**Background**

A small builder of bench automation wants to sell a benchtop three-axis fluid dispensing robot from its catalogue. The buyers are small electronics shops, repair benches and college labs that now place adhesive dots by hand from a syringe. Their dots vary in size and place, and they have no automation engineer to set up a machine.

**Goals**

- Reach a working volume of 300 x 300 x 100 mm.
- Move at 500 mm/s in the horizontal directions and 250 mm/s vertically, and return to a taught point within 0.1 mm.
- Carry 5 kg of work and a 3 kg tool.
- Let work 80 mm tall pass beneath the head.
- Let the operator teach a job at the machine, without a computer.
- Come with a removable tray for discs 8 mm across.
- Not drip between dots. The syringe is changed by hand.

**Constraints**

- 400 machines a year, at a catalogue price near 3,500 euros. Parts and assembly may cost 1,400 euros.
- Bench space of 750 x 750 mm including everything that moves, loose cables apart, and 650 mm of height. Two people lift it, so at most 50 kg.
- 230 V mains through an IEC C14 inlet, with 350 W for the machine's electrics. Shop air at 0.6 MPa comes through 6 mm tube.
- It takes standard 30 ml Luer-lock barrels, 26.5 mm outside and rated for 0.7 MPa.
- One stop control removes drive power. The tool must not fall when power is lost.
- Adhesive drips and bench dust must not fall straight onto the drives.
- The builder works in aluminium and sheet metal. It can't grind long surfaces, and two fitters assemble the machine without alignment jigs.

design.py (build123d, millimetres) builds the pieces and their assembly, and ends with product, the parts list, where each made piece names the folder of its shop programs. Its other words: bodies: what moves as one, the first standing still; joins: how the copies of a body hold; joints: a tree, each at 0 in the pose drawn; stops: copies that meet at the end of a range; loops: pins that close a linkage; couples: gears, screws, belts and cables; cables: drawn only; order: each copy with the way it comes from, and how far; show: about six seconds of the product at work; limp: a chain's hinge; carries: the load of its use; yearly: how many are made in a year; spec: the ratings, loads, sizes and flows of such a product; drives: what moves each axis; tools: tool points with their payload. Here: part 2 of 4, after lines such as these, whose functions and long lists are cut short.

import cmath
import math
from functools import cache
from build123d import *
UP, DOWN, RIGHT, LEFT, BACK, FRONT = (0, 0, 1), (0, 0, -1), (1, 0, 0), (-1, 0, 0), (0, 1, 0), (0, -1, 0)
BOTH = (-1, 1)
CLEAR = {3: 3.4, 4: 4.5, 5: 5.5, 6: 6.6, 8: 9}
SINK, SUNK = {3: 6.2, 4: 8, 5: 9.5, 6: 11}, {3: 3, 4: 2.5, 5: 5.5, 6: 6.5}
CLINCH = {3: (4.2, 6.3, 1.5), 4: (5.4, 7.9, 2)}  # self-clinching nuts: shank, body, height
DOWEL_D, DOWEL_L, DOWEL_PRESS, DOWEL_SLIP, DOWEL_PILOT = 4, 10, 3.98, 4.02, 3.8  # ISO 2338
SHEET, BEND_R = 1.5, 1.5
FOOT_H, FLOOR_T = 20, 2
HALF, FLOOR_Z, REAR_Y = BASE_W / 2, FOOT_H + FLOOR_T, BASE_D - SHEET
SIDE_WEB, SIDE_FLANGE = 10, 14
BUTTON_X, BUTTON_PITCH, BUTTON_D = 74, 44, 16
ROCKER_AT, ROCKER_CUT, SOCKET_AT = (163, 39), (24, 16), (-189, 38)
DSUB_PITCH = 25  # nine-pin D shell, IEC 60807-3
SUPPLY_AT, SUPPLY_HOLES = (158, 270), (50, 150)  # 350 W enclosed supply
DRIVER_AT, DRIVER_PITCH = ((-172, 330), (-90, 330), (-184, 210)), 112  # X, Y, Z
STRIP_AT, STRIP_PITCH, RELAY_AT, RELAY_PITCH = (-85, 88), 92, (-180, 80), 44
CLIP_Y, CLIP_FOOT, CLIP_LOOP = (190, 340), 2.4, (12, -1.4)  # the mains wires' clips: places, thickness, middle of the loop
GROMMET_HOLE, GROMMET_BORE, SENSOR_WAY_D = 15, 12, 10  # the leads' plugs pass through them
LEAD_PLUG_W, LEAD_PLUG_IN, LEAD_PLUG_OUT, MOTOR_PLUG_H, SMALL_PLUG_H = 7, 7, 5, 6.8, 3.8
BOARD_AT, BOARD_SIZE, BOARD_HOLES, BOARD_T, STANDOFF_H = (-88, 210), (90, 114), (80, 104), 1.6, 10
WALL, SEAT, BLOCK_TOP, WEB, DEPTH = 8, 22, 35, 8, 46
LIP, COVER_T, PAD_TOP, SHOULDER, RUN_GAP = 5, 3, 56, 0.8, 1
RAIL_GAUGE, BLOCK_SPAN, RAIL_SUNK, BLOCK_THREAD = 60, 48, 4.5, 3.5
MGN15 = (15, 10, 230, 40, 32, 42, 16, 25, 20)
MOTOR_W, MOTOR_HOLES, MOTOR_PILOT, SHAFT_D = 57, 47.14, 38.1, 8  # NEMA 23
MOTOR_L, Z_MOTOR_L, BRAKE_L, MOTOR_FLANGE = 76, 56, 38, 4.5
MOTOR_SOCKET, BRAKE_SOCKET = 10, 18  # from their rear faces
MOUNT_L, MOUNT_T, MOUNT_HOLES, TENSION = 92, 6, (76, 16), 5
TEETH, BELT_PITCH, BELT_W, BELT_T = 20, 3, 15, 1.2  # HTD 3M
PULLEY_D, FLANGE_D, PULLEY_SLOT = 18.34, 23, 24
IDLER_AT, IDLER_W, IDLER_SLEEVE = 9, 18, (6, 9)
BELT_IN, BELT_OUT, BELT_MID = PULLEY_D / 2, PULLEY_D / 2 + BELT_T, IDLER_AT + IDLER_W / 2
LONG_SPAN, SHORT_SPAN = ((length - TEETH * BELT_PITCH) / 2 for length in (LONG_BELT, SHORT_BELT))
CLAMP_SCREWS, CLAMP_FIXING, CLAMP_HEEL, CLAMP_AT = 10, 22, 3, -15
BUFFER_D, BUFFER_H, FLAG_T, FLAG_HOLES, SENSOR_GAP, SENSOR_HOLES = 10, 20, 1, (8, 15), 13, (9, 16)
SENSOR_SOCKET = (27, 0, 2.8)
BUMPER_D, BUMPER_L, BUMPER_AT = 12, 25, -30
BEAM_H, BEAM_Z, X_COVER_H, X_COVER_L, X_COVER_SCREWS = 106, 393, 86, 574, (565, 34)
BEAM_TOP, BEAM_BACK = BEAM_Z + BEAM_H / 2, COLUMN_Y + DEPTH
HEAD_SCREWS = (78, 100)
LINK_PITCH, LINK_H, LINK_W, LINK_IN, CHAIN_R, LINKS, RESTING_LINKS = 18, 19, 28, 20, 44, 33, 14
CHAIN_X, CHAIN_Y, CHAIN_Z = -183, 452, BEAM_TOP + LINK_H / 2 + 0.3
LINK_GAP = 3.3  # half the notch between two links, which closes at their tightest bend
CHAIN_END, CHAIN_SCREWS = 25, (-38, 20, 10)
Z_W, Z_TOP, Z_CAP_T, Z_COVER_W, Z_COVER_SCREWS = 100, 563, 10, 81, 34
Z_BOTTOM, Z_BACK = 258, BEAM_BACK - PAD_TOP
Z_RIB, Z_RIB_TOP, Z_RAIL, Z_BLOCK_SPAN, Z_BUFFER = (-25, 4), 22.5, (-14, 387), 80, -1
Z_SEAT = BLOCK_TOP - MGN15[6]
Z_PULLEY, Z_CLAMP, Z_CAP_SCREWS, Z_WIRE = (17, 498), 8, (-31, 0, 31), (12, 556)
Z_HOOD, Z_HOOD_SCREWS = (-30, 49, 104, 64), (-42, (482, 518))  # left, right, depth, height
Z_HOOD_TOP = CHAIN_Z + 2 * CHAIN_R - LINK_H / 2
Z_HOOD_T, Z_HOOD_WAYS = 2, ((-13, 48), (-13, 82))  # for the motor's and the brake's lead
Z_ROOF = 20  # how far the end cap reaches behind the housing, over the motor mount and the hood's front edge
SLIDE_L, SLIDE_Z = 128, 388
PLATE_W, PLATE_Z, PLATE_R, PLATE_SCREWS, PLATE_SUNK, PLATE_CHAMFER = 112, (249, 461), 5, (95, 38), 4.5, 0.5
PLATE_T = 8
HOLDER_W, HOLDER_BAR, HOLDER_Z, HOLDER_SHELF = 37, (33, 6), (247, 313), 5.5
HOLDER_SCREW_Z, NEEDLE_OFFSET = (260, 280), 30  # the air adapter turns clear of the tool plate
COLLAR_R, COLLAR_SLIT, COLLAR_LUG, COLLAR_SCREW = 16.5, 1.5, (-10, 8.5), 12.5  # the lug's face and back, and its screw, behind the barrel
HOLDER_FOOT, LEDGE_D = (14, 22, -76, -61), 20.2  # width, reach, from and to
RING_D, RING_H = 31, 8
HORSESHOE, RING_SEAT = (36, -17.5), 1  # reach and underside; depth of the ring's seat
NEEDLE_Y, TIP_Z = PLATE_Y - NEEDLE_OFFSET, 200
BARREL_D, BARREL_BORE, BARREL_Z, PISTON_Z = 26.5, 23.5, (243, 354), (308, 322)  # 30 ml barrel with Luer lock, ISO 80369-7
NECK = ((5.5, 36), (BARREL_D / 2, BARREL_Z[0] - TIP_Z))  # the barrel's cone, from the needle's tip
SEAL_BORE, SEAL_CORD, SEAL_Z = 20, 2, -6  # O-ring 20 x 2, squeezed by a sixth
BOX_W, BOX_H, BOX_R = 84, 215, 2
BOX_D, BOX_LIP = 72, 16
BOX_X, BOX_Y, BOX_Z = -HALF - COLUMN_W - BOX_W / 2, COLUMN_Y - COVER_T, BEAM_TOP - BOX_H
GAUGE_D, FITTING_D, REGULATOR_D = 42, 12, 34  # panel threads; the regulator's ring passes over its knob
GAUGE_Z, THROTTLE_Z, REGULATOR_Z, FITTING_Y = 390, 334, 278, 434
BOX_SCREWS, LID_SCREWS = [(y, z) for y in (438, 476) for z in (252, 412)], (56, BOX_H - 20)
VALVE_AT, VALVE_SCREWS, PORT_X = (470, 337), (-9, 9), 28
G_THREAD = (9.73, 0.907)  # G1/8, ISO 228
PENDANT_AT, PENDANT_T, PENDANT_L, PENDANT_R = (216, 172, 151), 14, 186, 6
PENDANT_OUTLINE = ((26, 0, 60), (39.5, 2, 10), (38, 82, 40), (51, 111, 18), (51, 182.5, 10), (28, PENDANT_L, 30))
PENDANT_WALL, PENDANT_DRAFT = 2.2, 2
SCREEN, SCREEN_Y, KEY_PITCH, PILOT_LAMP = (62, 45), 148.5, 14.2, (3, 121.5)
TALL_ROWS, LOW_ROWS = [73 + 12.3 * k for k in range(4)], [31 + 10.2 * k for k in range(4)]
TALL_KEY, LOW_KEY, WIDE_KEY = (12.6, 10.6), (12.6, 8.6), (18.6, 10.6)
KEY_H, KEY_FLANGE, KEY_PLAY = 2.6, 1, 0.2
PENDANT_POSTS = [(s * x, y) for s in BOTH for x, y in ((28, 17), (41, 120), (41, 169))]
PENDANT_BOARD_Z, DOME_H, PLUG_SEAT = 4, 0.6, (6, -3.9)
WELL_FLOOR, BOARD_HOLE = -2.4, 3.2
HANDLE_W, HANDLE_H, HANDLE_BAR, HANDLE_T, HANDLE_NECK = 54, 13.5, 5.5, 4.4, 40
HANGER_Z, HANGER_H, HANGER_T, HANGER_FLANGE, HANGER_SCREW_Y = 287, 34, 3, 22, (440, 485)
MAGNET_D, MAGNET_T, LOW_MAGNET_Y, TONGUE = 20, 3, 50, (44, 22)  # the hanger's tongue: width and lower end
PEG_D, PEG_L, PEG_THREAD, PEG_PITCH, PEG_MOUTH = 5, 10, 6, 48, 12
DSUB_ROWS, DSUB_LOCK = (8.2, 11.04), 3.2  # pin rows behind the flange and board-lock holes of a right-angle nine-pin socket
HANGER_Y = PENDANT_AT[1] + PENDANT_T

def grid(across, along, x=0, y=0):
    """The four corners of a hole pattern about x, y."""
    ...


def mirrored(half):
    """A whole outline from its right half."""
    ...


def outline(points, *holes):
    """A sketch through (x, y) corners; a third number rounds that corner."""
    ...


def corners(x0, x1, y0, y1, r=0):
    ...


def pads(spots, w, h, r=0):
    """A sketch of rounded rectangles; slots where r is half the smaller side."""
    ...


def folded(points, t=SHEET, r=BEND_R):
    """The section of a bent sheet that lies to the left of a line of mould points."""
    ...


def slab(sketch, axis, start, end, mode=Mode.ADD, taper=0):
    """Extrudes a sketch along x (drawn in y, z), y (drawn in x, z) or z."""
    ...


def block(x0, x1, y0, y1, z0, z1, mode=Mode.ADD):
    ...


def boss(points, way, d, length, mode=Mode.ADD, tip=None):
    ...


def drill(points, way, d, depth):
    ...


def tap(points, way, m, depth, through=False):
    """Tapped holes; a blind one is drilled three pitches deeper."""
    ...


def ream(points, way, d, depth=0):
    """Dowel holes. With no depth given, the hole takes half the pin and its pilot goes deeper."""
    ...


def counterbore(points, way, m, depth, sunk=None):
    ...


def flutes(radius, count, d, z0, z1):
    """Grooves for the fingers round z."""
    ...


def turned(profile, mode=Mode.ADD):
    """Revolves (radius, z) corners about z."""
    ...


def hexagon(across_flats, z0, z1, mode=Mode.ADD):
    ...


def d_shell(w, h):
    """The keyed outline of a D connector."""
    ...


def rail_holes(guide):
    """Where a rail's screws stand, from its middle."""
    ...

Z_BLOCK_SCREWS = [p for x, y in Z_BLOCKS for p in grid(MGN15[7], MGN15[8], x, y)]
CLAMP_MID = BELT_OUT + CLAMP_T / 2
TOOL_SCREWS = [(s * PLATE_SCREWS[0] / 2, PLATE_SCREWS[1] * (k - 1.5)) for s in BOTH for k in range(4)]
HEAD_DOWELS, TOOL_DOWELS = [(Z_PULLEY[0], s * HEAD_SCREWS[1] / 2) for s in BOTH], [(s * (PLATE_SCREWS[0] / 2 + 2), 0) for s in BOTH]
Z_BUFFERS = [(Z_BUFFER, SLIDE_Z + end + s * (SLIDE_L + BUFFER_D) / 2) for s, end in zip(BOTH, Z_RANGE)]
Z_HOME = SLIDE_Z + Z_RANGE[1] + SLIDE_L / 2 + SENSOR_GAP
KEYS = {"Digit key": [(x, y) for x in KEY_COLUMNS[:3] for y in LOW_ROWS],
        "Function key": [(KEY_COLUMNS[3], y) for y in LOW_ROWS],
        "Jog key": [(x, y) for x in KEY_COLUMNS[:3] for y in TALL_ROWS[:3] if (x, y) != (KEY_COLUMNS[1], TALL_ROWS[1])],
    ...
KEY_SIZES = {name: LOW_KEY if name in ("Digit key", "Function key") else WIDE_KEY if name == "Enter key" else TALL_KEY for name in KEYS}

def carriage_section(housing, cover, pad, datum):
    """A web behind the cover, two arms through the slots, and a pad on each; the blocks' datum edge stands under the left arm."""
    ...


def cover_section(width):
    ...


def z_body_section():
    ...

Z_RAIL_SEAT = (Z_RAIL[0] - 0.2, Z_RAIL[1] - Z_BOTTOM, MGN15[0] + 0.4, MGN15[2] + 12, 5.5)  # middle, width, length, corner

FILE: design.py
def make_z_body():
    """x across, y up from its lower end, z forward from its back."""
    length = Z_TOP - Z_BOTTOM
    at = lambda spots, d: [(u, z - Z_BOTTOM, d) for u, z in spots]
    with BuildPart() as body:
        slab(outline(*z_body_section()), "y", 0, length)
        slab(pads([Z_RAIL_SEAT[:2]], *Z_RAIL_SEAT[2:]), "z", Z_SEAT, Z_RIB_TOP, Mode.SUBTRACT)
        tap(at(((Z_RAIL[0], Z_RAIL[1] + z) for z in rail_holes(MGN15)), Z_SEAT), DOWN, 3, 6, through=True)
        tap(at(((Z_RAIL[0], Z_HOME + z) for z in SENSOR_HOLES), Z_RIB_TOP), DOWN, 3, Z_RIB_TOP - Z_SEAT + 6, through=True)
        tap(at(Z_BUFFERS, Z_RIB_TOP), DOWN, 6, 8)
        slab(pads([(Z_PULLEY[0], Z_PULLEY[1] - Z_BOTTOM)], PULLEY_SLOT, PULLEY_SLOT + TENSION, PULLEY_SLOT / 2), "z", 0, WALL, Mode.SUBTRACT)
        tap(at([*grid(*MOUNT_HOLES[::-1], *Z_PULLEY), *((Z_HOOD_SCREWS[0], z) for z in Z_HOOD_SCREWS[1])], 0), UP, 4, WALL, through=True)
        tap(at([(Z_PULLEY[0], Z_PULLEY[1] - SHORT_SPAN)], 0), UP, 6, WALL, through=True)
        drill(at(grid(*HEAD_SCREWS, 0, BEAM_Z), 0), UP, CLEAR[5], WALL)
        ream(at(((u, BEAM_Z + w) for u, w in HEAD_DOWELS), 0), UP, DOWEL_SLIP, WALL)
        drill(at([Z_WIRE], 0), UP, SENSOR_WAY_D, WALL)
        for y, way in ((0, BACK), (length, FRONT)):
            tap([(u, y, WALL / 2) for u in Z_CAP_SCREWS], way, 4, 8)
    return body.part


def make_z_cap():
    """x across, y from the back of the housing. Behind it the upper cap roofs the gap before the motor's hood; the lower cap is the same piece."""
    edge, side = Z_W / 2, -Z_HOOD[0]
    with BuildPart() as cap:
        slab(outline([(-edge, -Z_ROOF, 1), (side, -Z_ROOF, 1), (side, 0, 3), (edge, 0, 1), (edge, DEPTH, 1), (-edge, DEPTH, 1)]), "z", -Z_CAP_T / 2, Z_CAP_T / 2)
        drill([(u, WALL / 2, Z_CAP_T / 2) for u in Z_CAP_SCREWS], DOWN, CLEAR[4], Z_CAP_T)
        tap([(s * Z_COVER_SCREWS / 2, DEPTH, 0) for s in BOTH], FRONT, 4, 8)
    return cap.part


Z_COVER_L = Z_TOP - Z_BOTTOM + 2 * Z_CAP_T + 2


def make_z_cover():
    with BuildPart() as cover:
        slab(outline(cover_section(Z_COVER_W)), "y", -Z_COVER_L / 2, Z_COVER_L / 2)
        drill([(x, y, 0) for x, y in grid(Z_COVER_SCREWS, Z_TOP - Z_BOTTOM + Z_CAP_T)], UP, CLEAR[4], COVER_T)
    return cover.part


def z_slide_section():
    return carriage_section(Z_W, Z_COVER_W, PLATE_W / 2 - 1, Z_RAIL[0] - MGN15[4] / 2)


def make_z_slide():
    with BuildPart() as slide:
        slab(outline(z_slide_section()), "y", -SLIDE_L / 2, SLIDE_L / 2)
        counterbore([(x, y, WEB) for x, y in Z_BLOCK_SCREWS] + [(Z_PULLEY[0] + CLAMP_MID, Z_CLAMP + s * CLAMP_FIXING / 2, WEB) for s in BOTH], DOWN, 3, WEB)
        tap([(x, y, PAD_TOP - BLOCK_TOP) for x, y in TOOL_SCREWS], DOWN, 5, PAD_TOP - DEPTH - 1, through=True)
        ream([(x, y, PAD_TOP - BLOCK_TOP) for x, y in TOOL_DOWELS], DOWN, DOWEL_PRESS)
        tap([(Z_RAIL[0] - x, SLIDE_L / 2, WEB / 2) for x in FLAG_HOLES], FRONT, 3, 6)
    return slide.part


def make_z_hood():
    """It covers the Z motor with its brake and carries the chain's moving end; y counts from the back of the housing."""
    (left, right, depth, height), t = Z_HOOD, Z_HOOD_T
    corner, start = 2 * t + 0.5, MOUNT_T + 6
    with BuildPart() as hood:
        slab(folded([(right, -height), (right, 0), (left, 0), (left, -height)], t, t), "y", start, depth - corner)
        slab(folded([(depth, -height), (depth, 0), (start, 0)], t, t), "x", left + corner, right - corner)
        slab(folded([(left, start + 1), (left, t), (-Z_W / 2 + 1, t)], t, t), "z", -height, -corner - 2)
        drill([(Z_HOOD_SCREWS[0], 0, z - Z_HOOD_TOP) for z in Z_HOOD_SCREWS[1]], BACK, CLEAR[4], t)
        drill([(CHAIN_END - CHAIN_SCREWS[1], CHAIN_Y - Z_BACK + s * CHAIN_SCREWS[2] / 2, 0) for s in BOTH], DOWN, CLINCH[3][0], t)
        drill([(x, y, 0) for x, y in Z_HOOD_WAYS], DOWN, GROMMET_HOLE, t)
    return hood.part


def make_tool_plate():
    """y counts from the middle of the slide."""
    with BuildPart() as plate:
        slab(outline(corners(-PLATE_W / 2, PLATE_W / 2, PLATE_Z[0] - SLIDE_Z, PLATE_Z[1] - SLIDE_Z, PLATE_R)), "z", 0, PLATE_T)
        counterbore([(x, y, PLATE_T) for x, y in TOOL_SCREWS], DOWN, 5, PLATE_T, PLATE_SUNK)
        boss([(x, y, PLATE_T) for x, y in TOOL_SCREWS], DOWN, SINK[5] + 2 * PLATE_CHAMFER, PLATE_CHAMFER, Mode.SUBTRACT, tip=SINK[5])
        ream([(x, y, 0) for x, y in TOOL_DOWELS], UP, DOWEL_SLIP)
        tap([(0, z - SLIDE_Z, PLATE_T) for z in HOLDER_SCREW_Z], DOWN, 4, PLATE_T, through=True)
    return plate.part


HOLDER_REACH, HOLDER_BORE, RING_BORE = NEEDLE_OFFSET + COLLAR_R, BARREL_D + 0.2, RING_D + 0.2
BORE_AT = NEEDLE_OFFSET + (HOLDER_BORE - BARREL_D) / 2
RING_FLOOR = -HOLDER_SHELF - RING_H
LEDGE = TIP_Z - HOLDER_Z[1] + NECK[0][1] + (LEDGE_D / 2 - NECK[0][0]) * (NECK[1][1] - NECK[0][1]) / (NECK[1][0] - NECK[0][0])
NOTCH_R, NOTCH_OUT = 3.2, -HOLDER_W / 2 - 7


def collar_notch():
    """Room for the thumb screw; it thins the collar's left side to a spring. Drawn in x and z."""
    with BuildSketch() as sketch:
        add(outline(corners(NOTCH_OUT, COLLAR_LUG[0], HOLDER_BAR[1], NEEDLE_OFFSET + 8)))
        with Locations((0, NEEDLE_OFFSET)):
            Circle(COLLAR_R, mode=Mode.SUBTRACT)
        fillet(sketch.vertices(), NOTCH_R)
    return sketch.sketch


def make_syringe_holder():
    """y counts up from the top of its shelf, z out of the tool plate. The shelf is a collar, slit behind the barrel, and the slit shuts before the barrel's wall is harmed.
    A horseshoe under it keeps the rubber ring when the barrel is out, and every barrel's cone comes to stand on the ledge of the foot."""
    (width, thick), height, w = HOLDER_BAR, HOLDER_Z[1] - HOLDER_Z[0], HOLDER_W / 2
    (foot, toe, low, high), (reach, under), (face, back) = HOLDER_FOOT, HORSESHOE, COLLAR_LUG
    with BuildPart() as holder:
        slab(outline(mirrored([(foot / 2, low, 1), (foot / 2, -height, 7.5), (width / 2, -height, 1), (width / 2, -HOLDER_SHELF - 14), (w, -HOLDER_SHELF), (w, 0)])), "z", 0, HOLDER_REACH)
        block(-w, w, low, -HOLDER_SHELF, reach, HOLDER_REACH, Mode.SUBTRACT)
        block(-w, w, low, under, thick, reach, Mode.SUBTRACT)
        block(-w, w, RING_FLOOR + RING_SEAT, -HOLDER_SHELF, thick, reach, Mode.SUBTRACT)
        slab(outline(mirrored([(foot / 2, low, 1), (foot / 2, high)])), "z", thick, toe)
        drill([(0, 0, BORE_AT)], FRONT, HOLDER_BORE, -LEDGE)
        drill([(0, LEDGE, NEEDLE_OFFSET)], FRONT, LEDGE_D, LEDGE - low)
        drill([(0, RING_FLOOR, NEEDLE_OFFSET)], BACK, RING_BORE, RING_SEAT)
        slab(collar_notch(), "y", under, 0, Mode.SUBTRACT)
        slab(pads([(face, (thick + back) / 2)], back - thick - 2 * face, back - thick, (back - thick) / 2), "y", -HOLDER_SHELF, 0, Mode.SUBTRACT)
        block(-COLLAR_SLIT / 2, COLLAR_SLIT / 2, -HOLDER_SHELF, 0, (thick + back) / 2, NEEDLE_OFFSET, Mode.SUBTRACT)
        drill([(face, -HOLDER_SHELF / 2, COLLAR_SCREW)], RIGHT, CLEAR[3], -face)
        tap([(COLLAR_SLIT / 2, -HOLDER_SHELF / 2, COLLAR_SCREW)], RIGHT, 3, 11)
        counterbore([(0, z - HOLDER_Z[1], thick) for z in HOLDER_SCREW_Z], DOWN, 4, thick)
    return holder.part


# ---------------------------------------------------------------- air box

def make_air_box():
    w, corner = BOX_W / 2, SHEET + BOX_R
    inside = lambda spots, x: [(x, y - BOX_Y, z - BOX_Z) for y, z in spots]
    with BuildPart() as box:
        slab(folded([(-w, BOX_D), (-w, 0), (w, 0), (w, BOX_D)], r=BOX_R), "z", corner + 0.5, BOX_H - corner - 0.5)
        slab(folded([(BOX_D, BOX_H - BOX_LIP), (BOX_D, BOX_H), (0, BOX_H), (0, 0), (BOX_D, 0), (BOX_D, BOX_LIP)], r=BOX_R), "x", -w + corner + 0.5, w - corner - 0.5)
        for s in BOTH:  # the walls close up to the corner seams
            slab(outline(corners(corner + 0.5, BOX_D, 1, BOX_H - 1)), "x", s * w, s * (w - SHEET))
            top = BOX_H / 2 + s * BOX_H / 2
            block(-w + SHEET + 0.45, w - SHEET - 0.45, corner + 0.5, BOX_D - corner - 0.5, top, top - s * SHEET)
            drill([(0, FITTING_Y - BOX_Y, top)], (0, 0, -s), FITTING_D + 0.2, SHEET)
        for z, d in ((GAUGE_Z, GAUGE_D + 0.4), (THROTTLE_Z, FITTING_D + 0.2), (REGULATOR_Z, REGULATOR_D + 0.4)):
            drill([(0, 0, z - BOX_Z)], BACK, d, SHEET)
        drill(inside(BOX_SCREWS, w), LEFT, CLEAR[4], SHEET)
        drill(inside(BOX_SCREWS, -w), RIGHT, 9, SHEET)  # for the driver
        drill(inside(((VALVE_AT[0], VALVE_AT[1] + z) for z in VALVE_SCREWS), -w), RIGHT, CLEAR[3], SHEET)
        drill([(x, BOX_D, z) for x, z in grid(*LID_SCREWS, 0, BOX_H / 2)], FRONT, CLINCH[3][0], SHEET)
    return box.part


def make_box_lid():
    with BuildPart() as lid:
        slab(pads([(0, 0)], BOX_W, BOX_H, 3), "z", 0, SHEET)
        drill([(x, y, 0) for x, y in grid(*LID_SCREWS)], UP, CLEAR[3], SHEET)
        drill([(-PORT_X, REGULATOR_Z - BOX_Z - BOX_H / 2, 0)], UP, 16, SHEET)  # it comes off over the air inlet's hexagon
        slab(pads([(0, 40 + 8 * k) for k in range(4)], 36, 3, 1.5), "z", 0, SHEET, Mode.SUBTRACT)  # the venturi's exhaust
    return lid.part


# ---------------------------------------------------------------- teach pendant

def pendant_outline(inset=0):
    with BuildSketch() as sketch:
        add(outline(mirrored(PENDANT_OUTLINE)))
        if inset:
            offset(amount=-inset)
    return sketch.sketch


@cache
def pendant_dome(side, inset=0):
    """The outside of the front (1) or rear (-1) shell, or with an inset the room in it."""
    with BuildPart() as dome:
        slab(pendant_outline(inset), "z", 0, side * (PENDANT_T - inset), taper=PENDANT_DRAFT)
        fillet(dome.faces().sort_by(Axis.Z)[-1 if side > 0 else 0].edges(), PENDANT_R - inset)
    return dome.part


def pendant_notches(side):
    """Openings in the rim for the handle and the plug."""
    block(-HANDLE_NECK / 2 - 0.1, HANDLE_NECK / 2 + 0.1, PENDANT_L - 4, PENDANT_L + 1, -HANDLE_T / 2 - 0.05, HANDLE_T / 2 + 0.05, Mode.SUBTRACT)
    edge = PLUG_SEAT[1] + side * 7.3
    slab(outline(mirrored([(17, -2 * side), (16.5, edge)])), "y", -1, PLUG_SEAT[0] + 2, Mode.SUBTRACT)


def pendant_front_skin():
    with BuildPart() as skin:
        add(pendant_dome(1))
        slab(outline(mirrored([(30.5, 23.5, 2), (30.5, 119, 2), (38, 119, 3), (38, 176, 3)])), "z", PENDANT_T - 0.4, PENDANT_T, Mode.SUBTRACT)
    return skin.part


def make_pendant_front():
    ceiling = PENDANT_T - PENDANT_WALL
    with BuildPart() as shell:
        add(pendant_front_skin())
        add(pendant_dome(1, PENDANT_WALL), mode=Mode.SUBTRACT)
        slab(pendant_outline(PENDANT_WALL / 2 - 0.05), "z", 0, 1.6, Mode.SUBTRACT)
        boss([(x, y, PENDANT_BOARD_Z) for x, y in PENDANT_POSTS], UP, 5.8, ceiling - PENDANT_BOARD_Z + 0.5, tip=6.1)
        boss([(x, y, PENDANT_BOARD_Z) for x, y in PENDANT_POSTS], UP, 2.3, ceiling - PENDANT_BOARD_Z - 0.3, Mode.SUBTRACT, tip=2.15)
        slab(pads([(0, SCREEN_Y)], *SCREEN, 2), "z", ceiling, PENDANT_T, Mode.SUBTRACT)
        drill([(0, PILOT_LAMP[1], ceiling)], UP, PILOT_LAMP[0], PENDANT_WALL)
        for name, spots in KEYS.items():
            slab(pads(spots, KEY_SIZES[name][0] + 0.3, KEY_SIZES[name][1] + 0.3, 1.65), "z", ceiling, PENDANT_T, Mode.SUBTRACT)
        pendant_notches(1)
    return shell.part


PEG_Y, PEG_SEAT, PEG_LEAD = HANGER_Z - PENDANT_AT[2], PEG_L + 0.5, 3.2
PEGS, MAGNETS = [(s * PEG_PITCH / 2, PEG_Y) for s in BOTH], [(0, PEG_Y), (0, LOW_MAGNET_Y)]
FLANGE_Y = PLUG_SEAT[0] + 3  # the back of the socket's flange
BOARD_LOCKS = [(s * DSUB_PITCH / 2, FLANGE_Y + sum(DSUB_ROWS) / 2) for s in BOTH]


def pendant_wells():
    """Wells for the screws, and seats for the magnets and the hanger's pegs, from the back; a wide cone leads each peg in."""
    boss([(x, y, -PENDANT_T) for x, y in PEGS], UP, PEG_MOUTH, PEG_LEAD, Mode.SUBTRACT, tip=PEG_D + 0.6)
    boss([(x, y, PEG_LEAD - PENDANT_T) for x, y in PEGS], UP, PEG_D + 0.6, PEG_SEAT - PEG_LEAD, Mode.SUBTRACT, tip=PEG_D + 0.3)
    boss([(x, y, -PENDANT_T) for x, y in PENDANT_POSTS], UP, 6.6, PENDANT_T + WELL_FLOOR, Mode.SUBTRACT, tip=6)
    boss([(x, y, -PENDANT_T) for x, y in MAGNETS], UP, MAGNET_D + 0.3, MAGNET_T, Mode.SUBTRACT, tip=MAGNET_D + 0.1)


def pendant_back_skin():
    with BuildPart() as skin:
        add(pendant_dome(-1))
        pendant_wells()
    return skin.part


def make_pendant_back():
    floor, top = PENDANT_WALL - PENDANT_T, PENDANT_BOARD_Z - BOARD_T
    with BuildPart() as shell:
        add(pendant_dome(-1))
        slab(pendant_outline(PENDANT_WALL / 2 + 0.05), "z", 0, 1.5)
        slab(pendant_outline(PENDANT_WALL), "z", 0, 1.5, Mode.SUBTRACT)
        add(pendant_dome(-1, PENDANT_WALL), mode=Mode.SUBTRACT)
        boss([(x, y, floor - 0.2) for x, y in PENDANT_POSTS], UP, 9.4, top - floor + 0.2, tip=8.8)
        boss([(x, y, floor - 0.2) for x, y in MAGNETS], UP, MAGNET_D + 4.4, MAGNET_T, tip=MAGNET_D + 4)
        boss([(x, y, floor - 0.2) for x, y in PEGS], UP, PEG_D + 4.4, PEG_SEAT - 0.2, tip=PEG_D + 4)
        boss([(x, y, floor - 0.2) for x, y in PEGS], UP, PEG_MOUTH + 2, 2.5, tip=PEG_D + 4)
        pendant_wells()
        drill([(x, y, WELL_FLOOR) for x, y in PENDANT_POSTS], UP, BOARD_HOLE, top - WELL_FLOOR)
        pendant_notches(-1)
        for y in (FLANGE_Y - 1.85, FLANGE_Y + 0.85):  # two ribs hold the socket's flange against the cable's pull
            slab(pads([(0, y)], 31, 1.6), "z", floor - 0.2, PLUG_SEAT[1] - 4.3, taper=1)
    return shell.part


def make_pendant_handle():
    """y = 0 is the top of the shells, whose walls close round its neck."""
    w, neck, inner = HANDLE_W / 2, HANDLE_NECK / 2, HANDLE_W / 2 - HANDLE_BAR - 1.5
    ring = mirrored([(neck + 4, -5.5, 1), (neck + 4, -PENDANT_WALL - 0.2), (neck, -PENDANT_WALL - 0.2), (neck, 0.05), (w, 0.05), (w - 3.5, HANDLE_H, 6)])
    with BuildPart() as handle:
        slab(outline(ring, mirrored([(inner, 0.8), (inner - 1.5, HANDLE_H - HANDLE_BAR, 3)])), "z", -HANDLE_T / 2, HANDLE_T / 2)
    return handle.part


def key_skin(size):
    """z = 0 is the inside of the front shell; a flange keeps the key in."""
    with BuildPart() as skin:
        slab(pads([(0, 0)], *size, 1.5), "z", 0, KEY_H)
        fillet(skin.faces().sort_by(Axis.Z)[-1].edges(), 0.6)
        slab(pads([(0, 0)], size[0] + 1.2, size[1] + 1.2, 1), "z", -KEY_FLANGE, 0)
    return skin.part


def make_key(size):
    """It is cored out, and a pin presses its dome."""
    pin, roof = PENDANT_T - PENDANT_WALL - PENDANT_BOARD_Z - DOME_H - KEY_PLAY, KEY_H - 1.6
    with BuildPart() as key:
        add(key_skin(size))
        slab(pads([(0, 0)], size[0] - 2.8, size[1] - 2.8, 0.8), "z", -KEY_FLANGE, roof, Mode.SUBTRACT)
        boss([(0, 0, roof)], DOWN, 2.2, pin + roof, tip=1.9)
        fillet([e for e in key.edges() if abs(e.center().Z - roof) < 1e-6 and e.bounding_box().size.Z < 1e-3], 0.5)
    return key.part


def make_low_key():
    return make_key(LOW_KEY)


def make_tall_key():
    return make_key(TALL_KEY)


def make_wide_key():
    return make_key(WIDE_KEY)


PENDANT_BOARD = mirrored([(33, PLUG_SEAT[0] + 3.5), (33, 104), (45.5, 114), (45.5, 175)])


def make_pendant_board():
    """Its parts face the back of the pendant, and the key contacts the front."""
    with BuildPart() as board:
        slab(outline(PENDANT_BOARD), "z", 0, BOARD_T)
        drill([(x, y, 0) for x, y in PENDANT_POSTS], UP, BOARD_HOLE, BOARD_T)
        drill([(x, y, 0) for x, y in BOARD_LOCKS], UP, DSUB_LOCK, BOARD_T)
    return board.part


def make_motion_board():
    with BuildPart() as board:
        slab(pads([(0, 0)], *BOARD_SIZE), "z", 0, BOARD_T)
        drill([(x, y, 0) for x, y in grid(*BOARD_HOLES)], UP, BOARD_HOLE, BOARD_T)
    return board.part


def make_hanger():
    """Its origin is on the column's inner face, in the plane of the pendant's back. Two pegs carry the pendant, its magnets keep it on, and a tongue backs its keys."""
    middle, length, t = PENDANT_AT[0] - HALF, HANGER_SCREW_Y[1] + 10 - HANGER_Y, HANGER_T
    start, under = 2 * t + 3, -HANGER_H / 2 - 2 * t - 2
    with BuildPart() as hanger:
        slab(folded([(middle - PEG_PITCH / 2 - 10, 0), (0, 0), (0, start)], t, t), "z", -HANGER_H / 2, HANGER_H / 2)
        slab(folded([(-HANGER_FLANGE, under), (0, under), (0, HANGER_H / 2)], t, t), "y", start, length)
        drill([(0, y - HANGER_Y, 0) for y in HANGER_SCREW_Y], LEFT, CLEAR[4], t)
        slab(outline([(middle + x, *rest) for x, *rest in mirrored([(TONGUE[0] / 2, TONGUE[1] - PEG_Y, 6), (TONGUE[0] / 2, 0)])]), "y", 0, t)
        drill([(middle + x, 0, 0) for x, _ in PEGS], BACK, CLEAR[3], t)
    return hanger.part

# ---------------------------------------------------------------- bought fasteners

@cache
def make_cap_screw(m, length):
    head, key = {3: (5.5, 2.5), 4: (7, 3), 5: (8.5, 4), 6: (10, 5)}[m]
    with BuildPart() as screw:
        turned([(0, -length), (m / 2, -length), (m / 2, 0), (head / 2, 0), (head / 2, 0.9 * m), (0.45 * head, m), (0, m)])
        hexagon(key, 0.45 * m, m, Mode.SUBTRACT)
    return screw.part


@cache
def make_button_screw(m, length):
    head, high, key = {3: (5.7, 1.65, 2), 4: (7.6, 2.2, 2.5)}[m]
    with BuildPart() as screw:
        turned([(0, -length), (m / 2, -length), (m / 2, 0), (head / 2, 0), (head / 2, 0.15 * high), (0.39 * head, 0.75 * high, m / 2), (0.21 * head, high), (0, high)])
        hexagon(key, 0.35 * high, high, Mode.SUBTRACT)
    return screw.part


@cache
def make_pan_screw(d, length):
    head, high = {2.9: (5.5, 2.4), 3.5: (6.6, 2.9), 5: (9.5, 3.7)}[d]
    point = [(d / 2, -length)] if d == 5 else [(0.1 * d, -length), (d / 2, 0.8 * d - length)]
    with BuildPart() as screw:
        turned([(0, -length), *point, (d / 2, 0), (head / 2, 0), (head / 2, high, 0.55 * high), (0, high)])
        for size in ((0.9 * d, 0.2 * d), (0.2 * d, 0.9 * d)):
            slab(pads([(0, 0)], *size), "z", 0.4 * high, high, Mode.SUBTRACT)
    return screw.part


@cache
def make_set_screw(m, length):
    with BuildPart() as screw:
        turned([(0, -length), (0.38 * m, -length), (m / 2, 0.12 * m - length), (m / 2, 0), (0, 0)])
        hexagon(m / 2, -2, 0, Mode.SUBTRACT)
    return screw.part


@cache
def make_ring(bore, outside, height):
    with BuildPart() as ring:
        turned(corners(bore / 2, outside / 2, 0, height))
    return ring.part


@cache
def make_nut(thread, across_flats, height):
    with BuildPart() as nut:
        hexagon(across_flats, 0, height)
        drill([(0, 0, 0)], UP, thread, height)
    return nut.part


@cache
def make_clinch_nut(m):
    shank, body, height = CLINCH[m]
    with BuildPart() as nut:
        turned([(m / 2, -0.9), (shank / 2, -0.9), (shank / 2, 0), (body / 2, 0), (body / 2, height), (m / 2, height)])
    return nut.part


def make_stud():
    with BuildPart() as stud:
        boss([(0, 0, 0)], UP, 4, 12)
    return stud.part


def make_foot():
    with BuildPart() as foot:
        turned([(0, -FOOT_H), (19, -FOOT_H, 2), (17, -6), (9, 0), (4, 0), (4, 14), (0, 14)])
    return foot.part


@cache
def make_dowel():
    r = DOWEL_D / 2
    with BuildPart() as dowel:
        turned([(0, 0), (r - 0.4, 0), (r, 0.4), (r, DOWEL_L - 0.4), (r - 0.4, DOWEL_L), (0, DOWEL_L)])
    return dowel.part


def make_peg():
    """Locating pin, screwed on from behind; z = 0 is the sheet's face."""
    with BuildPart() as peg:
        turned([(0, 0), (PEG_D / 2, 0), (PEG_D / 2, PEG_L - 3), (1, PEG_L), (0, PEG_L)])
        drill([(0, 0, 0)], UP, 3, PEG_THREAD)
    return peg.part


def make_barrel_screw():
    """A knurled head on a shoulder, with a socket for a key as well."""
    with BuildPart() as screw:
        turned([(0, -20), (1.5, -20), (1.5, 0), (2.5, 0), (2.5, 3.5), (6, 3.5), (6, 8.5, 0.5), (0, 8.5)])
        flutes(6.2, 18, 1.2, 3.5, 8.5)
        hexagon(2.5, 6, 8.5, Mode.SUBTRACT)
    return screw.part


def make_magnet():
    with BuildPart() as magnet:
        boss([(0, 0, 0)], UP, MAGNET_D, MAGNET_T)
    return magnet.part


def make_wire_bush():
    with BuildPart() as bush:
        turned([(7.5, -SIDE_WEB - 2), (9, -SIDE_WEB - 2), (9.7, -SIDE_WEB), (9, -SIDE_WEB), (9, 0), (11, 0), (11, 1.5), (7.5, 1.5)])
    return bush.part


def make_wire_clip():
    """x along the wires, z out of the face that it is screwed to."""
    with BuildPart() as clip:
        block(-5, 5, -5, CLIP_LOOP[0], 0, CLIP_FOOT)
        boss([(-5, *CLIP_LOOP)], RIGHT, 7.8, 10)
        drill([(-5, *CLIP_LOOP)], RIGHT, 5.2, 10)
        drill([(0, 0, 0)], UP, CLEAR[4], CLIP_FOOT)
    return clip.part


def lead_plug_section(height, play=0):
    """Its cut corner is the key."""
    w, h = LEAD_PLUG_W / 2 + play, height / 2 + play
    return outline([(-w, -h), (w, -h), (w, h - 1), (w - 1, h), (-w, h)])


@cache
def lead_socket(height):
    """The room that a plug and its barbs take in a motor, brake or sensor."""
    with BuildPart() as room:
        slab(lead_plug_section(height, 0.05), "x", -LEAD_PLUG_IN, 0)
        block(-5.2, -2.45, -LEAD_PLUG_W / 2 - 0.7, LEAD_PLUG_W / 2 + 0.7, -0.8, 0.8)
    return room.part


@cache
def make_lead_plug(height):
    """x = 0 is the socket's mouth; a barb on a springy arm latches on each side."""
    w = LEAD_PLUG_W / 2
    with BuildPart() as plug:
        slab(lead_plug_section(height), "x", -LEAD_PLUG_IN, LEAD_PLUG_OUT)
        slab(outline([(-5, -w), (-2.5, -w - 0.5), (-2.5, w + 0.5), (-5, w)]), "z", -0.7, 0.7)
        for s in BOTH:
            block(1 - LEAD_PLUG_IN, LEAD_PLUG_OUT - 1, s * (w - 1.6), s * (w - 0.8), -height, height, Mode.SUBTRACT)
    return plug.part


def make_grommet():
    bore, neck, rim, wall = GROMMET_BORE / 2, GROMMET_HOLE / 2, GROMMET_HOLE / 2 + 1.5, Z_HOOD_T
    with BuildPart() as grommet:
        turned([(bore, -wall - 1.5), (neck, -wall - 1.5), (neck + 0.7, -wall), (neck, -wall), (neck, 0), (rim, 0), (rim, 1.5), (bore, 1.5)])
    return grommet.part


# ---------------------------------------------------------------- bought drive parts

@cache
def make_rail(guide):
    width, height, length = guide[:3]
    with BuildPart() as rail:
        slab(outline(mirrored([(width / 2 - 0.3, 0), (width / 2, 0.3), (width / 2, height - 3.5), (width / 2 - 1, height - 2.5), (width / 2, height - 1.5), (width / 2, height)])), "x", -length / 2, length / 2)
        spots = [(x, 0, height) for x in rail_holes(guide)]
        drill(spots, DOWN, 3.5, height)
        drill(spots, DOWN, 6, RAIL_SUNK)
    return rail.part


@cache
def make_guide_block(guide):
    """z = 0 is the rail's seat."""
    rail, height, _, _, width, length, top, across, along = guide
    r, under = rail / 2 + 0.03, height / 2 - 1
    with BuildPart() as carriage:
        slab(outline(mirrored([(width / 2, top), (width / 2, under), (r, under), (r, height - 3.5), (r - 1, height - 2.5), (r, height - 1.5), (r, height + 0.03)])), "x", -length / 2, length / 2)
        drill([(x, y, top) for x, y in grid(along, across)], DOWN, 3, BLOCK_THREAD)
    return carriage.part


def side_socket(z):
    """The mouth of a socket on the +y side of a motor or brake; it opens toward +x."""
    return Pos(6, MOTOR_W / 2 + 3.7, z) * Rot(-90, 0, 0)


def socket_block(z, height):
    block(-6, 6, 0, MOTOR_W / 2 + 8, z - 7, z + 7)
    add(side_socket(z) * lead_socket(height), mode=Mode.SUBTRACT)


@cache
def make_motor(length):
    """NEMA 23 stepper."""
    with BuildPart() as motor:
        slab(pads([(0, 0)], MOTOR_W, MOTOR_W, 4), "z", -length, 0)
        slab(pads(grid(MOTOR_W, MOTOR_W), 20, 20, 5), "z", -length, -MOTOR_FLANGE, Mode.SUBTRACT)
        drill([(x, y, 0) for x, y in grid(MOTOR_HOLES, MOTOR_HOLES)], DOWN, 5, MOTOR_FLANGE)
        boss([(0, 0, 0)], UP, MOTOR_PILOT, 1.6)
        socket_block(MOTOR_SOCKET - length, MOTOR_PLUG_H)
        drill([(0, 0, 2)], DOWN, SHAFT_D + 0.1, 14)
        drill([(0, 0, -11.95)], DOWN, 34.2, 32.1)
    return motor.part


def make_brake():
    """On the back of the Z motor. Its springs clamp the rotor when the coil is off: 1.5 N m holds 157 N at the belt, against 41 N of slide and rated load."""
    with BuildPart() as brake:
        slab(pads([(0, 0)], MOTOR_W, MOTOR_W, 4), "z", -BRAKE_L, 0)
        slab(pads(grid(MOTOR_W, MOTOR_W), 20, 20, 5), "z", -BRAKE_L, 0, Mode.SUBTRACT)
        socket_block(BRAKE_SOCKET - BRAKE_L, SMALL_PLUG_H)
    return brake.part


def make_motor_shaft():
    with BuildPart() as shaft:
        turned([(0, -44), (17, -44), (17, -12), (SHAFT_D / 2, -12), (SHAFT_D / 2, 29.5), (SHAFT_D / 2 - 0.5, 30), (0, 30)])
        block(SHAFT_D / 2 - 0.5, SHAFT_D, -SHAFT_D, SHAFT_D, 5, 30, Mode.SUBTRACT)
    return shaft.part


def toothed_rim(bore):
    """Twenty teeth between two flanges; z counts from the back of the profile."""
    rim, low, high = FLANGE_D / 2, IDLER_AT, IDLER_AT + IDLER_W
    turned([(bore / 2, low), (rim, low), (rim, low + 1), (BELT_IN, low + 1), (BELT_IN, high - 1), (rim, high - 1), (rim, high), (bore / 2, high)])
    flutes(BELT_IN - 0.3, TEETH, 1.8, low + 1, high - 1)


def make_pulley():
    with BuildPart() as pulley:
        toothed_rim(SHAFT_D)
        turned(corners(SHAFT_D / 2, 9, -1, IDLER_AT))
        for way in (RIGHT, BACK):
            drill([(0, 0, 4)], way, 4, 10)
    return pulley.part


def make_idler():
    """It has the pulley's teeth, so both runs of the belt lie parallel to the rails."""
    with BuildPart() as idler:  # its two ball bearings aren't drawn
        toothed_rim(IDLER_SLEEVE[1] + 0.1)
    return idler.part


AXLE_TOP = 2 * IDLER_AT + IDLER_W - WALL


def make_idler_axle():
    """The sleeve of the idler's bearings, which its screw clamps to the profile."""
    with BuildPart() as axle:
        turned(corners(IDLER_SLEEVE[0] / 2 + 0.02, IDLER_SLEEVE[1] / 2, WALL, AXLE_TOP))
    return axle.part


@cache
def make_belt(span):
    with BuildPart() as belt:  # its teeth aren't drawn
        slab(pads([(-span / 2, 0)], span + 2 * BELT_OUT, 2 * BELT_OUT, BELT_OUT), "z", -BELT_W / 2, BELT_W / 2)
        slab(pads([(-span / 2, 0)], span + 2 * BELT_IN, 2 * BELT_IN, BELT_IN), "z", -BELT_W / 2, BELT_W / 2, Mode.SUBTRACT)
    return belt.part


def make_buffer():
    with BuildPart() as buffer:
        turned([(0, -6), (3, -6), (3, 0), (BUFFER_D / 2, 0), (BUFFER_D / 2, BUFFER_H, 1), (0, BUFFER_H)])
        hexagon(4, BUFFER_H - 3, BUFFER_H, Mode.SUBTRACT)
    return buffer.part


def make_bumper():
    with BuildPart() as bumper:
        turned([(0, -6), (2, -6), (2, 0), (BUMPER_D / 2, 0), (BUMPER_D / 2, BUMPER_L, 1.5), (0, BUMPER_L)])
    return bumper.part


def make_sensor():
    """The flag comes along +x into its slot, whose middle is the origin."""
    with BuildPart() as sensor:
        block(-3, SENSOR_HOLES[1] + 4, -6.7, 6.7, 0, 3)
        block(-3, 3, -6.7, 6.7, 0, 11.5)
        block(-3, 3, -2.5, 2.5, 5, 11.5, Mode.SUBTRACT)
        block(SENSOR_HOLES[1] + 3.3, SENSOR_SOCKET[0], -5.5, 5.5, 0, 2 * SENSOR_SOCKET[2])
        add(Pos(*SENSOR_SOCKET) * lead_socket(SMALL_PLUG_H), mode=Mode.SUBTRACT)
        drill([(x, 0, 0) for x in SENSOR_HOLES], UP, 3.2, 3)
    return sensor.part


# ---------------------------------------------------------------- cable chain: x along it, y toward the inside of its bend

def chain_plates(side_view, outer=None, inner=None, pitch=LINK_PITCH):
    """Both side plates, with an outer disc and its eye, and an inner disc with its pin."""
    mid, disc = (LINK_IN + LINK_W) / 4, pitch - 0.2
    for s in BOTH:
        way = (0, 0, s)
        slab(outline(side_view), "z", s * LINK_IN / 2, s * (LINK_W / 2 - 0.5))
        if outer is not None:
            drill([(outer, 0, 0)], way, disc + 0.3, mid + 0.03)
        if inner is not None:
            drill([(inner, 0, s * (mid - 0.03))], way, disc + 0.3, 3)
            boss([(inner, 0, s * LINK_IN / 2)], way, disc, mid - 0.03 - LINK_IN / 2)
            boss([(inner, 0, s * LINK_IN / 2)], way, 6, (LINK_W - LINK_IN) / 2 - 0.5)
        if outer is not None:
            boss([(outer, 0, s * (mid + 0.03))], way, disc, LINK_W / 2 - mid - 0.03)
            drill([(outer, 0, s * mid)], way, 6.1, 3)


def make_chain_link():
    h = LINK_H / 2
    with BuildPart() as link:
        chain_plates([(0.3, -h), (LINK_PITCH - 0.3, -h), (LINK_PITCH - LINK_GAP, h), (LINK_GAP, h)], outer=LINK_PITCH, inner=0)
        for s in BOTH:
            block(5.5, LINK_PITCH - 5.5, s * (h - 2), s * h, -LINK_IN / 2, LINK_IN / 2)
    return link.part


def make_chain_anchor():
    h, low, tip = LINK_H / 2, BEAM_TOP - CHAIN_Z, -43
    with BuildPart() as anchor:
        chain_plates([(tip, low), (-0.3, low), (-LINK_GAP, h), (-14, h, 20), (tip + 6, low + 9, 10), (tip, low + 4)], outer=0)
        block(tip, CHAIN_SCREWS[0] + 5, low, low + 2.5, -LINK_IN / 2, LINK_IN / 2)
        drill([(CHAIN_SCREWS[0], low, s * CHAIN_SCREWS[2] / 2) for s in BOTH], BACK, CLEAR[3], 2.5)
    return anchor.part


def make_chain_end():
    h, tip = LINK_H / 2, CHAIN_SCREWS[1] + 5
    with BuildPart() as end:
        chain_plates([(0.3, -h), (12, -h), (tip, h - 6), (tip, h), (LINK_GAP, h)], inner=0)
        block(10, tip, h - 2, h, -LINK_IN / 2, LINK_IN / 2)
        drill([(CHAIN_SCREWS[1], h, s * CHAIN_SCREWS[2] / 2) for s in BOTH], FRONT, CLEAR[3], 2)
    return end.part


# ---------------------------------------------------------------- syringe: z counts from the needle's tip

def make_barrel():
    top, bore = BARREL_Z[1] - TIP_Z, BARREL_BORE / 2
    with BuildPart() as barrel:
        turned([(1.2, 22), (2, 22), (2, 27), (5.5, 27), NECK[0], (*NECK[1], 5), (BARREL_D / 2, top), (bore, top), (bore, NECK[1][1] + 1), (1.2, 35)])
        slab(pads([(0, 0)], 42, 29, 12), "z", top - 3, top)
        drill([(0, 0, top)], DOWN, BARREL_BORE, 4)
        for k in range(21):  # its graduation
            angle, z = 60 if k % 5 == 0 else 36, NECK[1][1] + 4 + 2.5 * k
            tick = Rot(0, 0, -90 - angle / 2) * Plane.XZ.location * outline(corners(BARREL_D / 2 - 0.4, BARREL_D, z, z + 0.7))
            revolve(tick.faces(), Axis.Z, angle, mode=Mode.SUBTRACT)
    return barrel.part


def make_adhesive():
    bore = BARREL_BORE / 2
    with BuildPart() as fill:
        turned([(0, 22), (1.2, 22), (1.2, 35), (bore, NECK[1][1] + 1), (bore, PISTON_Z[0] - TIP_Z), (0, PISTON_Z[0] - TIP_Z)])
    return fill.part


def make_piston():
    low, top, r = PISTON_Z[0] - TIP_Z, PISTON_Z[1] - TIP_Z, BARREL_BORE / 2
    with BuildPart() as piston:
        turned([(0, low), (r, low), (r, top - 1.5), (r - 1, top - 1.5), (3, top + 2.5, 10), (0, top + 2.5)])
    return piston.part


def make_lock_collar():
    with BuildPart() as collar:
        turned([(3.1, 22), (8.5, 22), (9, 22.5), (9, 26), (8.4, 26), (8.4, 27), (9.6, 27), (9.6, 35), (9, 36), (5.5, 36), (5.5, 27), (4, 27), (4, 24), (3.1, 24)])
        for z in (29, 32):  # grooves between its ribs
            turned(corners(9, 10, z, z + 1.2), Mode.SUBTRACT)
    return collar.part


def make_needle_hub():
    with BuildPart() as hub:
        turned([(0.45, 14), (1.5, 14), (1.8, 17), (3, 19.5), (3, 24), (3.9, 24), (3.9, 25.5), (2, 25.5), (2, 21), (0.45, 18)])
    return hub.part


def make_adapter():
    """z = 0 is the top of the barrel; two hooks turn under its ears."""
    with BuildPart() as adapter:
        with BuildSketch():
            Ellipse(28, 17)
        extrude(amount=4)
        with BuildSketch(Plane.XY.offset(1.5)):
            Ellipse(24, 13.5)
        extrude(amount=3, mode=Mode.SUBTRACT)
        for s in BOTH:
            slab(outline([(s * x, *z) for x, *z in ((22.5, 0), (27, 0), (27, -7, 1.5), (19, -7), (19, -3.05), (22.5, -3.05))]), "y", -4.4, 4.4)
        plug, root, flank = BARREL_BORE / 2 - 0.15, SEAL_BORE / 2 + 0.1, 0.65 * SEAL_CORD
        turned([(0, -10), (plug - 1, -10), (plug, -9), (plug, SEAL_Z - flank), (root, SEAL_Z - flank), (root, SEAL_Z + flank), (plug, SEAL_Z + flank), (plug, 1),
                (6.5, 1), (6.5, 6), (5, 7), (5, 20), (7, 20), (7, 22), (0, 22)])
        drill([(0, 0, -10)], UP, 4, 32)
    return adapter.part


def make_adapter_seal():
    with BuildPart() as seal:
        Torus((SEAL_BORE + SEAL_CORD) / 2 + 0.1, SEAL_CORD / 2)
    return seal.part


def make_adapter_elbow():
    with BuildPart() as elbow:
        turned([(0, -6), (2, -6), (2, 0), (5, 0), (5, 1), (3.6, 1.5), (3.6, 8, 2.5), (0, 8)])
        boss([(0, 0, 4.5)], BACK, 6.4, 6)
        boss([(0, 6, 4.5)], BACK, 4.6, 6, tip=3.8)  # the barb, inside the tube
        drill([(0, 0, -6)], UP, 2.2, 11)
        drill([(0, -1.5, 4.5)], BACK, 3, 13.5)
    return elbow.part


def make_union():
    with BuildPart() as union:
        half = [(5.4, 4.5), (5.4, 5), (6.2, 5.5), (6.2, 12.5), (4.2, 13), (4.2, 14), (5.8, 14), (5.8, 16), (3, 16), (3, 3), (2, 3)]
        turned([(6, 4.5), *half, *((r, -z) for r, z in reversed(half)), (6, -4.5)])
    return union.part


# ---------------------------------------------------------------- pneumatics: z = 0 is the outside of the panel

def make_gauge():
    with BuildPart() as case:
        turned([(0, -22), (21, -22), (21, 0), (25, 0), (25, 2), (22.5, 5, 1), (18.5, 5), (18.5, 3.7), (19.5, 3.7), (19.5, 2.5), (19, 2.5), (19, -1), (19.5, -1), (19.5, -3),
                (1, -3), (1, 0.5), (0, 0.5)])
        boss([(0, 0, -22)], DOWN, 11, 14)
        boss([(0, 0, -31)], FRONT, 9, 12)
    return case.part


def make_gauge_dial():
    with BuildPart() as dial:
        turned(corners(1.5, 19.5, -3, -1))
        for k in range(21):
            with Locations(Location((0, 0, -1), (0, 0, 225 - 13.5 * k))):
                with Locations((15.5 if k % 2 else 14.75, 0, 0)):
                    Box(3 if k % 2 else 4.5, 0.5, 0.6, mode=Mode.SUBTRACT)
    return dial.part


def make_gauge_pointer():
    with BuildPart() as pointer:
        slab(outline([(-9, -1.6), (14, -0.3), (14, 0.3), (-9, 1.6)]), "z", 0, 0.5)
        boss([(0, 0, -0.8)], UP, 5, 2)
        drill([(0, 0, -0.8)], UP, 2, 1.3)
    return pointer.part


def make_gauge_lens():
    with BuildPart() as lens:
        boss([(0, 0, 2.5)], UP, 39, 1.2)
    return lens.part


def make_regulator():
    """The supply comes to the tee on its left; the outlet is on its right and the gauge port on top."""
    with BuildPart() as body:
        slab(pads([(0, 0)], 40, 40, 5), "z", -40, -SHEET)
        boss([(0, 0, -SHEET)], UP, REGULATOR_D, 9)
        boss([(0, 0, 7)], UP, 12, 16)
        boss([(-PORT_X, 0, -17)], RIGHT, 10, 2 * PORT_X)
        slab(pads([(s * PORT_X, 0) for s in BOTH], 11, 11, 2), "z", -23, -11)
        boss([(PORT_X, 0, -17)], DOWN, 9, 15)
        boss([(-PORT_X, 0, -17)], DOWN, 13, 15)
        drill([(-PORT_X, 0, -32)], UP, G_THREAD[0], 7.5)
        boss([(-PORT_X, 4.8, -17)], BACK, 9, 11.2)
        boss([(0, 0, -31)], BACK, 9, 28)
    return body.part


def make_regulator_knob():
    with BuildPart() as knob:
        turned([(6, 10), (16.2, 10), (14.5, 40, 2), (10, 40), (10, 39.4), (9, 39.4), (9, 40), (2.5, 40), (2.5, 39.4), (0, 39.4), (0, 23), (6, 23)])
        flutes(16, 16, 2.6, 17, 40)
    return knob.part


def make_regulator_nut():
    with BuildPart() as nut:
        turned([(REGULATOR_D / 2, 0), (20.5, 0), (20.5, 8, 1), (REGULATOR_D / 2, 8)])
        flutes(21, 24, 2, 1.5, 8.5)
    return nut.part


def make_throttle():
    with BuildPart() as valve:
        block(-8, 8, -8, 8, -24, -SHEET)
        boss([(-14, 0, -17)], RIGHT, 10, 28)
        turned([(0, -SHEET), (6, -SHEET), (6, 8), (5.5, 8.5), (5.5, 10.5), (5.1, 10.5), (5.1, 11.3), (5.5, 11.3), (5.5, 13.5), (4.6, 14), (4.6, 20, 1), (0, 20)])
        flutes(4.8, 16, 0.9, 14.5, 20)
    return valve.part


def make_solenoid():
    """Three-port valve with its coil below; x = 0 lies on the box's wall."""
    with BuildPart() as valve:
        block(0, 22, -12, 12, -15, 15)
        block(0.5, 21.5, -11, 11, -45, -15)
        boss([(22, 0, -9)], RIGHT, 9, 10)
        boss([(11, 0, 15)], UP, 9, 8)
        drill([(0, 0, z) for z in VALVE_SCREWS], RIGHT, 3, 7)
        drill([(22, 0, 9)], LEFT, 5, 6)
    return valve.part


def make_venturi():
    with BuildPart() as venturi:
        turned([(0, -5), (2.5, -5), (2.5, 0), (5.5, 0), (5.5, 10), (6.3, 10), (6.3, 22), (5, 22), (5, 31), (0, 31)])
        hexagon(11, 0, 6)
    return venturi.part


def make_air_outlet():
    """Push-in fitting, M12 through the panel."""
    with BuildPart() as fitting:
        turned([(0, -10), (6, -10), (6, 0), (7.5, 0), (7.5, 1.5), (4.5, 1.5), (4.5, 12), (0, 12)])
        hexagon(11, 3, 9)
        boss([(0, 0, -10)], DOWN, 9.6, 10)
        boss([(0, 0, -15)], BACK, 6.4, 5)
        drill([(0, -1, -15)], BACK, 4, 6)
        drill([(0, 0, 12)], DOWN, 6, 6)
        drill([(0, 0, 6)], DOWN, 3, 22)
    return fitting.part


def make_air_inlet():
    """It is screwed into the regulator by a hexagon that stands outside the box."""
    r = G_THREAD[0] / 2
    with BuildPart() as fitting:
        turned([(2, -6), (r, -6), (r, 0), (5.5, 0), (5.5, 50), (4.5, 50), (4.5, 53), (3, 53), (3, 37), (2, 37)])
        hexagon(13, 43, 50)
        drill([(0, 0, 43)], UP, 6, 7)
    return fitting.part


def make_connector():
    """GX12 socket with its plug."""
    with BuildPart() as connector:
        turned([(0, -10), (6, -10), (6, 0), (7.5, 0), (7.5, 2), (6.5, 2), (6.5, 14), (5.8, 14), (5.8, 15.5), (7, 15.5), (7, 21), (4, 22), (4, 24), (0, 24)])
        flutes(6.8, 12, 1.4, 4, 13)
    return connector.part


# ---------------------------------------------------------------- electrics

def make_button():
    with BuildPart() as button:
        turned([(0, -24), (BUTTON_D / 2 - 1, -24), (BUTTON_D / 2, -20), (BUTTON_D / 2, 0), (10, 0), (10, 0.8), (8.3, 2), (7, 2), (7, 1), (6.2, 1), (6.2, 2.2, 0.4), (0, 2.2)])
    return button.part


def make_stop_button():
    with BuildPart() as stop:
        turned([(0, -34), (BUTTON_D / 2 - 1, -34), (BUTTON_D / 2, -20), (BUTTON_D / 2, 0), (10.5, 0), (10.5, 4), (8, 5), (8, 8), (14.5, 9), (14.5, 16, 2.5), (6.5, 17.5), (6.5, 17), (0, 17)])
        for k in range(3):  # the arcs that it is twisted by
            arc = Rot(0, 0, 35 + 120 * k) * Plane.XZ.location * outline(corners(9.2, 10.8, 16.2, 18))
            revolve(arc.faces(), Axis.Z, 70, mode=Mode.SUBTRACT)
    return stop.part


def make_rocker_case():
    w, h = ROCKER_CUT[0] / 2, ROCKER_CUT[1] / 2
    with BuildPart() as case:
        slab(pads([(0, 0)], 27, 20, 1), "z", 0, 2)
        block(-w + 0.1, w - 0.1, -h + 0.1, h - 0.1, -18, 0)
        slab(outline(mirrored([(w - 0.1, -8), (w + 0.5, -SHEET - 0.05)])), "y", -3, 3)
        for s in BOTH:  # the barbs are on arms that spring in
            block(s * (w - 2), s * (w - 1), -3.5, 3.5, -12, -1, Mode.SUBTRACT)
        block(-8.5, 8.5, -6.5, 6.5, -3, 2, Mode.SUBTRACT)
    return case.part


def make_rocker():
    with BuildPart() as rocker:
        slab(outline([(-8.5, -3), (8.5, -3), (8.5, 6.5), (0, 3.6), (-8.5, 2.8)]), "y", -6.5, 6.5)
    return rocker.part


def socket_face():
    """A nine-pin socket's flange on z = 0, with its shell and two jack posts."""
    slab(pads([(0, 0)], 31, 12.6, 1.5), "z", 0, 1)
    slab(d_shell(16.4, 8), "z", 1, 7)
    boss([(s * DSUB_PITCH / 2, 0, 1) for s in BOTH], UP, 5, 5)
    drill([(s * DSUB_PITCH / 2, 0, 6) for s in BOTH], DOWN, 3, 4.5)


def make_panel_socket():
    with BuildPart() as socket:
        socket_face()
        slab(d_shell(19, 10), "z", -9, 0)
        boss([(s * DSUB_PITCH / 2, 0, 0) for s in BOTH], DOWN, 3, 6)
    return socket.part


def make_board_socket():
    """The narrow side of its shell, with the row of four contacts, lies toward the board."""
    with BuildPart() as socket:
        socket_face()
        block(-15.5, 15.5, -6.3, 4, -12, 0)
        boss([(s * DSUB_PITCH / 2, -6.3, -sum(DSUB_ROWS) / 2) for s in BOTH], FRONT, DSUB_LOCK - 0.1, BOARD_T + 1.5)  # board locks
    return socket.part


PLUG_L, PLUG_TAIL = 24, 14


def make_plug():
    """z = 0 is its face, which the socket's shell and posts enter."""
    with BuildPart() as plug:
        slab(outline(mirrored([(16, 0), (16, 12, 1), (10, 14), (10, 19), (5, PLUG_L)])), "y", -5, 5)
        slab(outline(mirrored([(16, 0), (16, 4), (9.5, 5), (9.5, 16, 4), (5, PLUG_L - 1)])), "y", -7, 7)
        for s in BOTH:
            slab(pads([(0, z) for z in (10, 13, 16)], 11, 1.2, 0.6), "y", s * 6.5, s * 7, Mode.SUBTRACT)
        boss([(0, 0, PLUG_L)], UP, 10, PLUG_TAIL, tip=7)
        for k in range(3):
            turned(corners(3.2, 6, PLUG_L + 2.5 + 3.2 * k, PLUG_L + 3.7 + 3.2 * k), Mode.SUBTRACT)
        slab(d_shell(16.6, 8.2), "z", 0, 4, Mode.SUBTRACT)
        screws = [(s * DSUB_PITCH / 2, 0, 0) for s in BOTH]
        drill(screws, UP, 5.4, 3)
        drill(screws, UP, 3.2, 12)
        drill([(x, y, 12) for x, y, _ in screws], UP, 6, PLUG_L)
    return plug.part


def make_thumb_screw():
    with BuildPart() as screw:
        turned([(0, -12.5), (1.5, -12.5), (1.5, 0), (2.7, 0), (2.7, 15, 0.8), (0, 15)])
    return screw.part


def make_display():
    with BuildPart() as display:
        block(-35, 35, -24.5, 24.5, 0, PENDANT_T - PENDANT_WALL - PENDANT_BOARD_Z)
    return display.part


def make_pilot_lamp():
    top, r = PENDANT_T - PENDANT_BOARD_Z, PILOT_LAMP[0] / 2 - 0.05
    with BuildPart() as lamp:
        turned([(0, 0), (1.9, 0), (1.9, top - 4), (r, top - 4), (r, top, 1.2), (0, top)])
    return lamp.part


def make_dome_sheet():
    with BuildPart() as domes:
        block(-28, 28, LOW_ROWS[0] - 6, TALL_ROWS[3] + 6, 0, 0.2)
        boss([(x, y, 0) for spots in KEYS.values() for x, y in spots], UP, 6, DOME_H, tip=3)
    return domes.part


def make_supply():
    with BuildPart() as supply:
        block(-57.5, 57.5, -107.5, 107.5, 0, 30)
        block(-55, 55, -107.5, -93, 16, 30, Mode.SUBTRACT)
        slab(pads([(-40 + 8 * k, -40) for k in range(11)], 3, 50, 1.5), "z", 29, 30, Mode.SUBTRACT)
        drill([(20, 55, 30)], DOWN, 56, 1)
        drill([(x, y, 0) for x, y in grid(*SUPPLY_HOLES)], UP, 4, 6)
    return supply.part


def make_driver():
    with BuildPart() as driver:
        block(-37.5, 37.5, -59.5, 59.5, 0, 3)
        block(-37.5, 25, -51, 51, 0, 34)
        block(25, 37, -44, -14, 8, 22)
        block(25, 37, -2, 44, 8, 22)
        slab(pads([(-32 + 5 * k, 0) for k in range(5)], 2.5, 102), "z", 14, 34, Mode.SUBTRACT)
        drill([(0, s * DRIVER_PITCH / 2, 0) for s in BOTH], UP, CLEAR[4], 3)
    return driver.part


def make_terminal_strip():
    with BuildPart() as strip:
        block(-51, 51, -11, 11, 0, 3)
        block(-41, 41, -11, 11, 0, 12)
        slab(pads([(20 * k, 0) for k in range(-2, 3)], 2, 22), "z", 12, 16)
        slab(pads([(13 * (k - 2.5), 0) for k in range(6)], 11, 3.8), "z", 12, 22)  # its blade fuses
        drill([(s * STRIP_PITCH / 2, 0, 0) for s in BOTH], UP, CLEAR[4], 3)
    return strip.part


def make_relay():
    with BuildPart() as relay:
        slab(pads([(0, 0)], RELAY_PITCH + 10, 14, 3), "z", 0, 3)
        block(-16, 16, -14, 14, 0, 24)
        drill([(s * RELAY_PITCH / 2, 0, 0) for s in BOTH], UP, CLEAR[4], 3)
    return relay.part
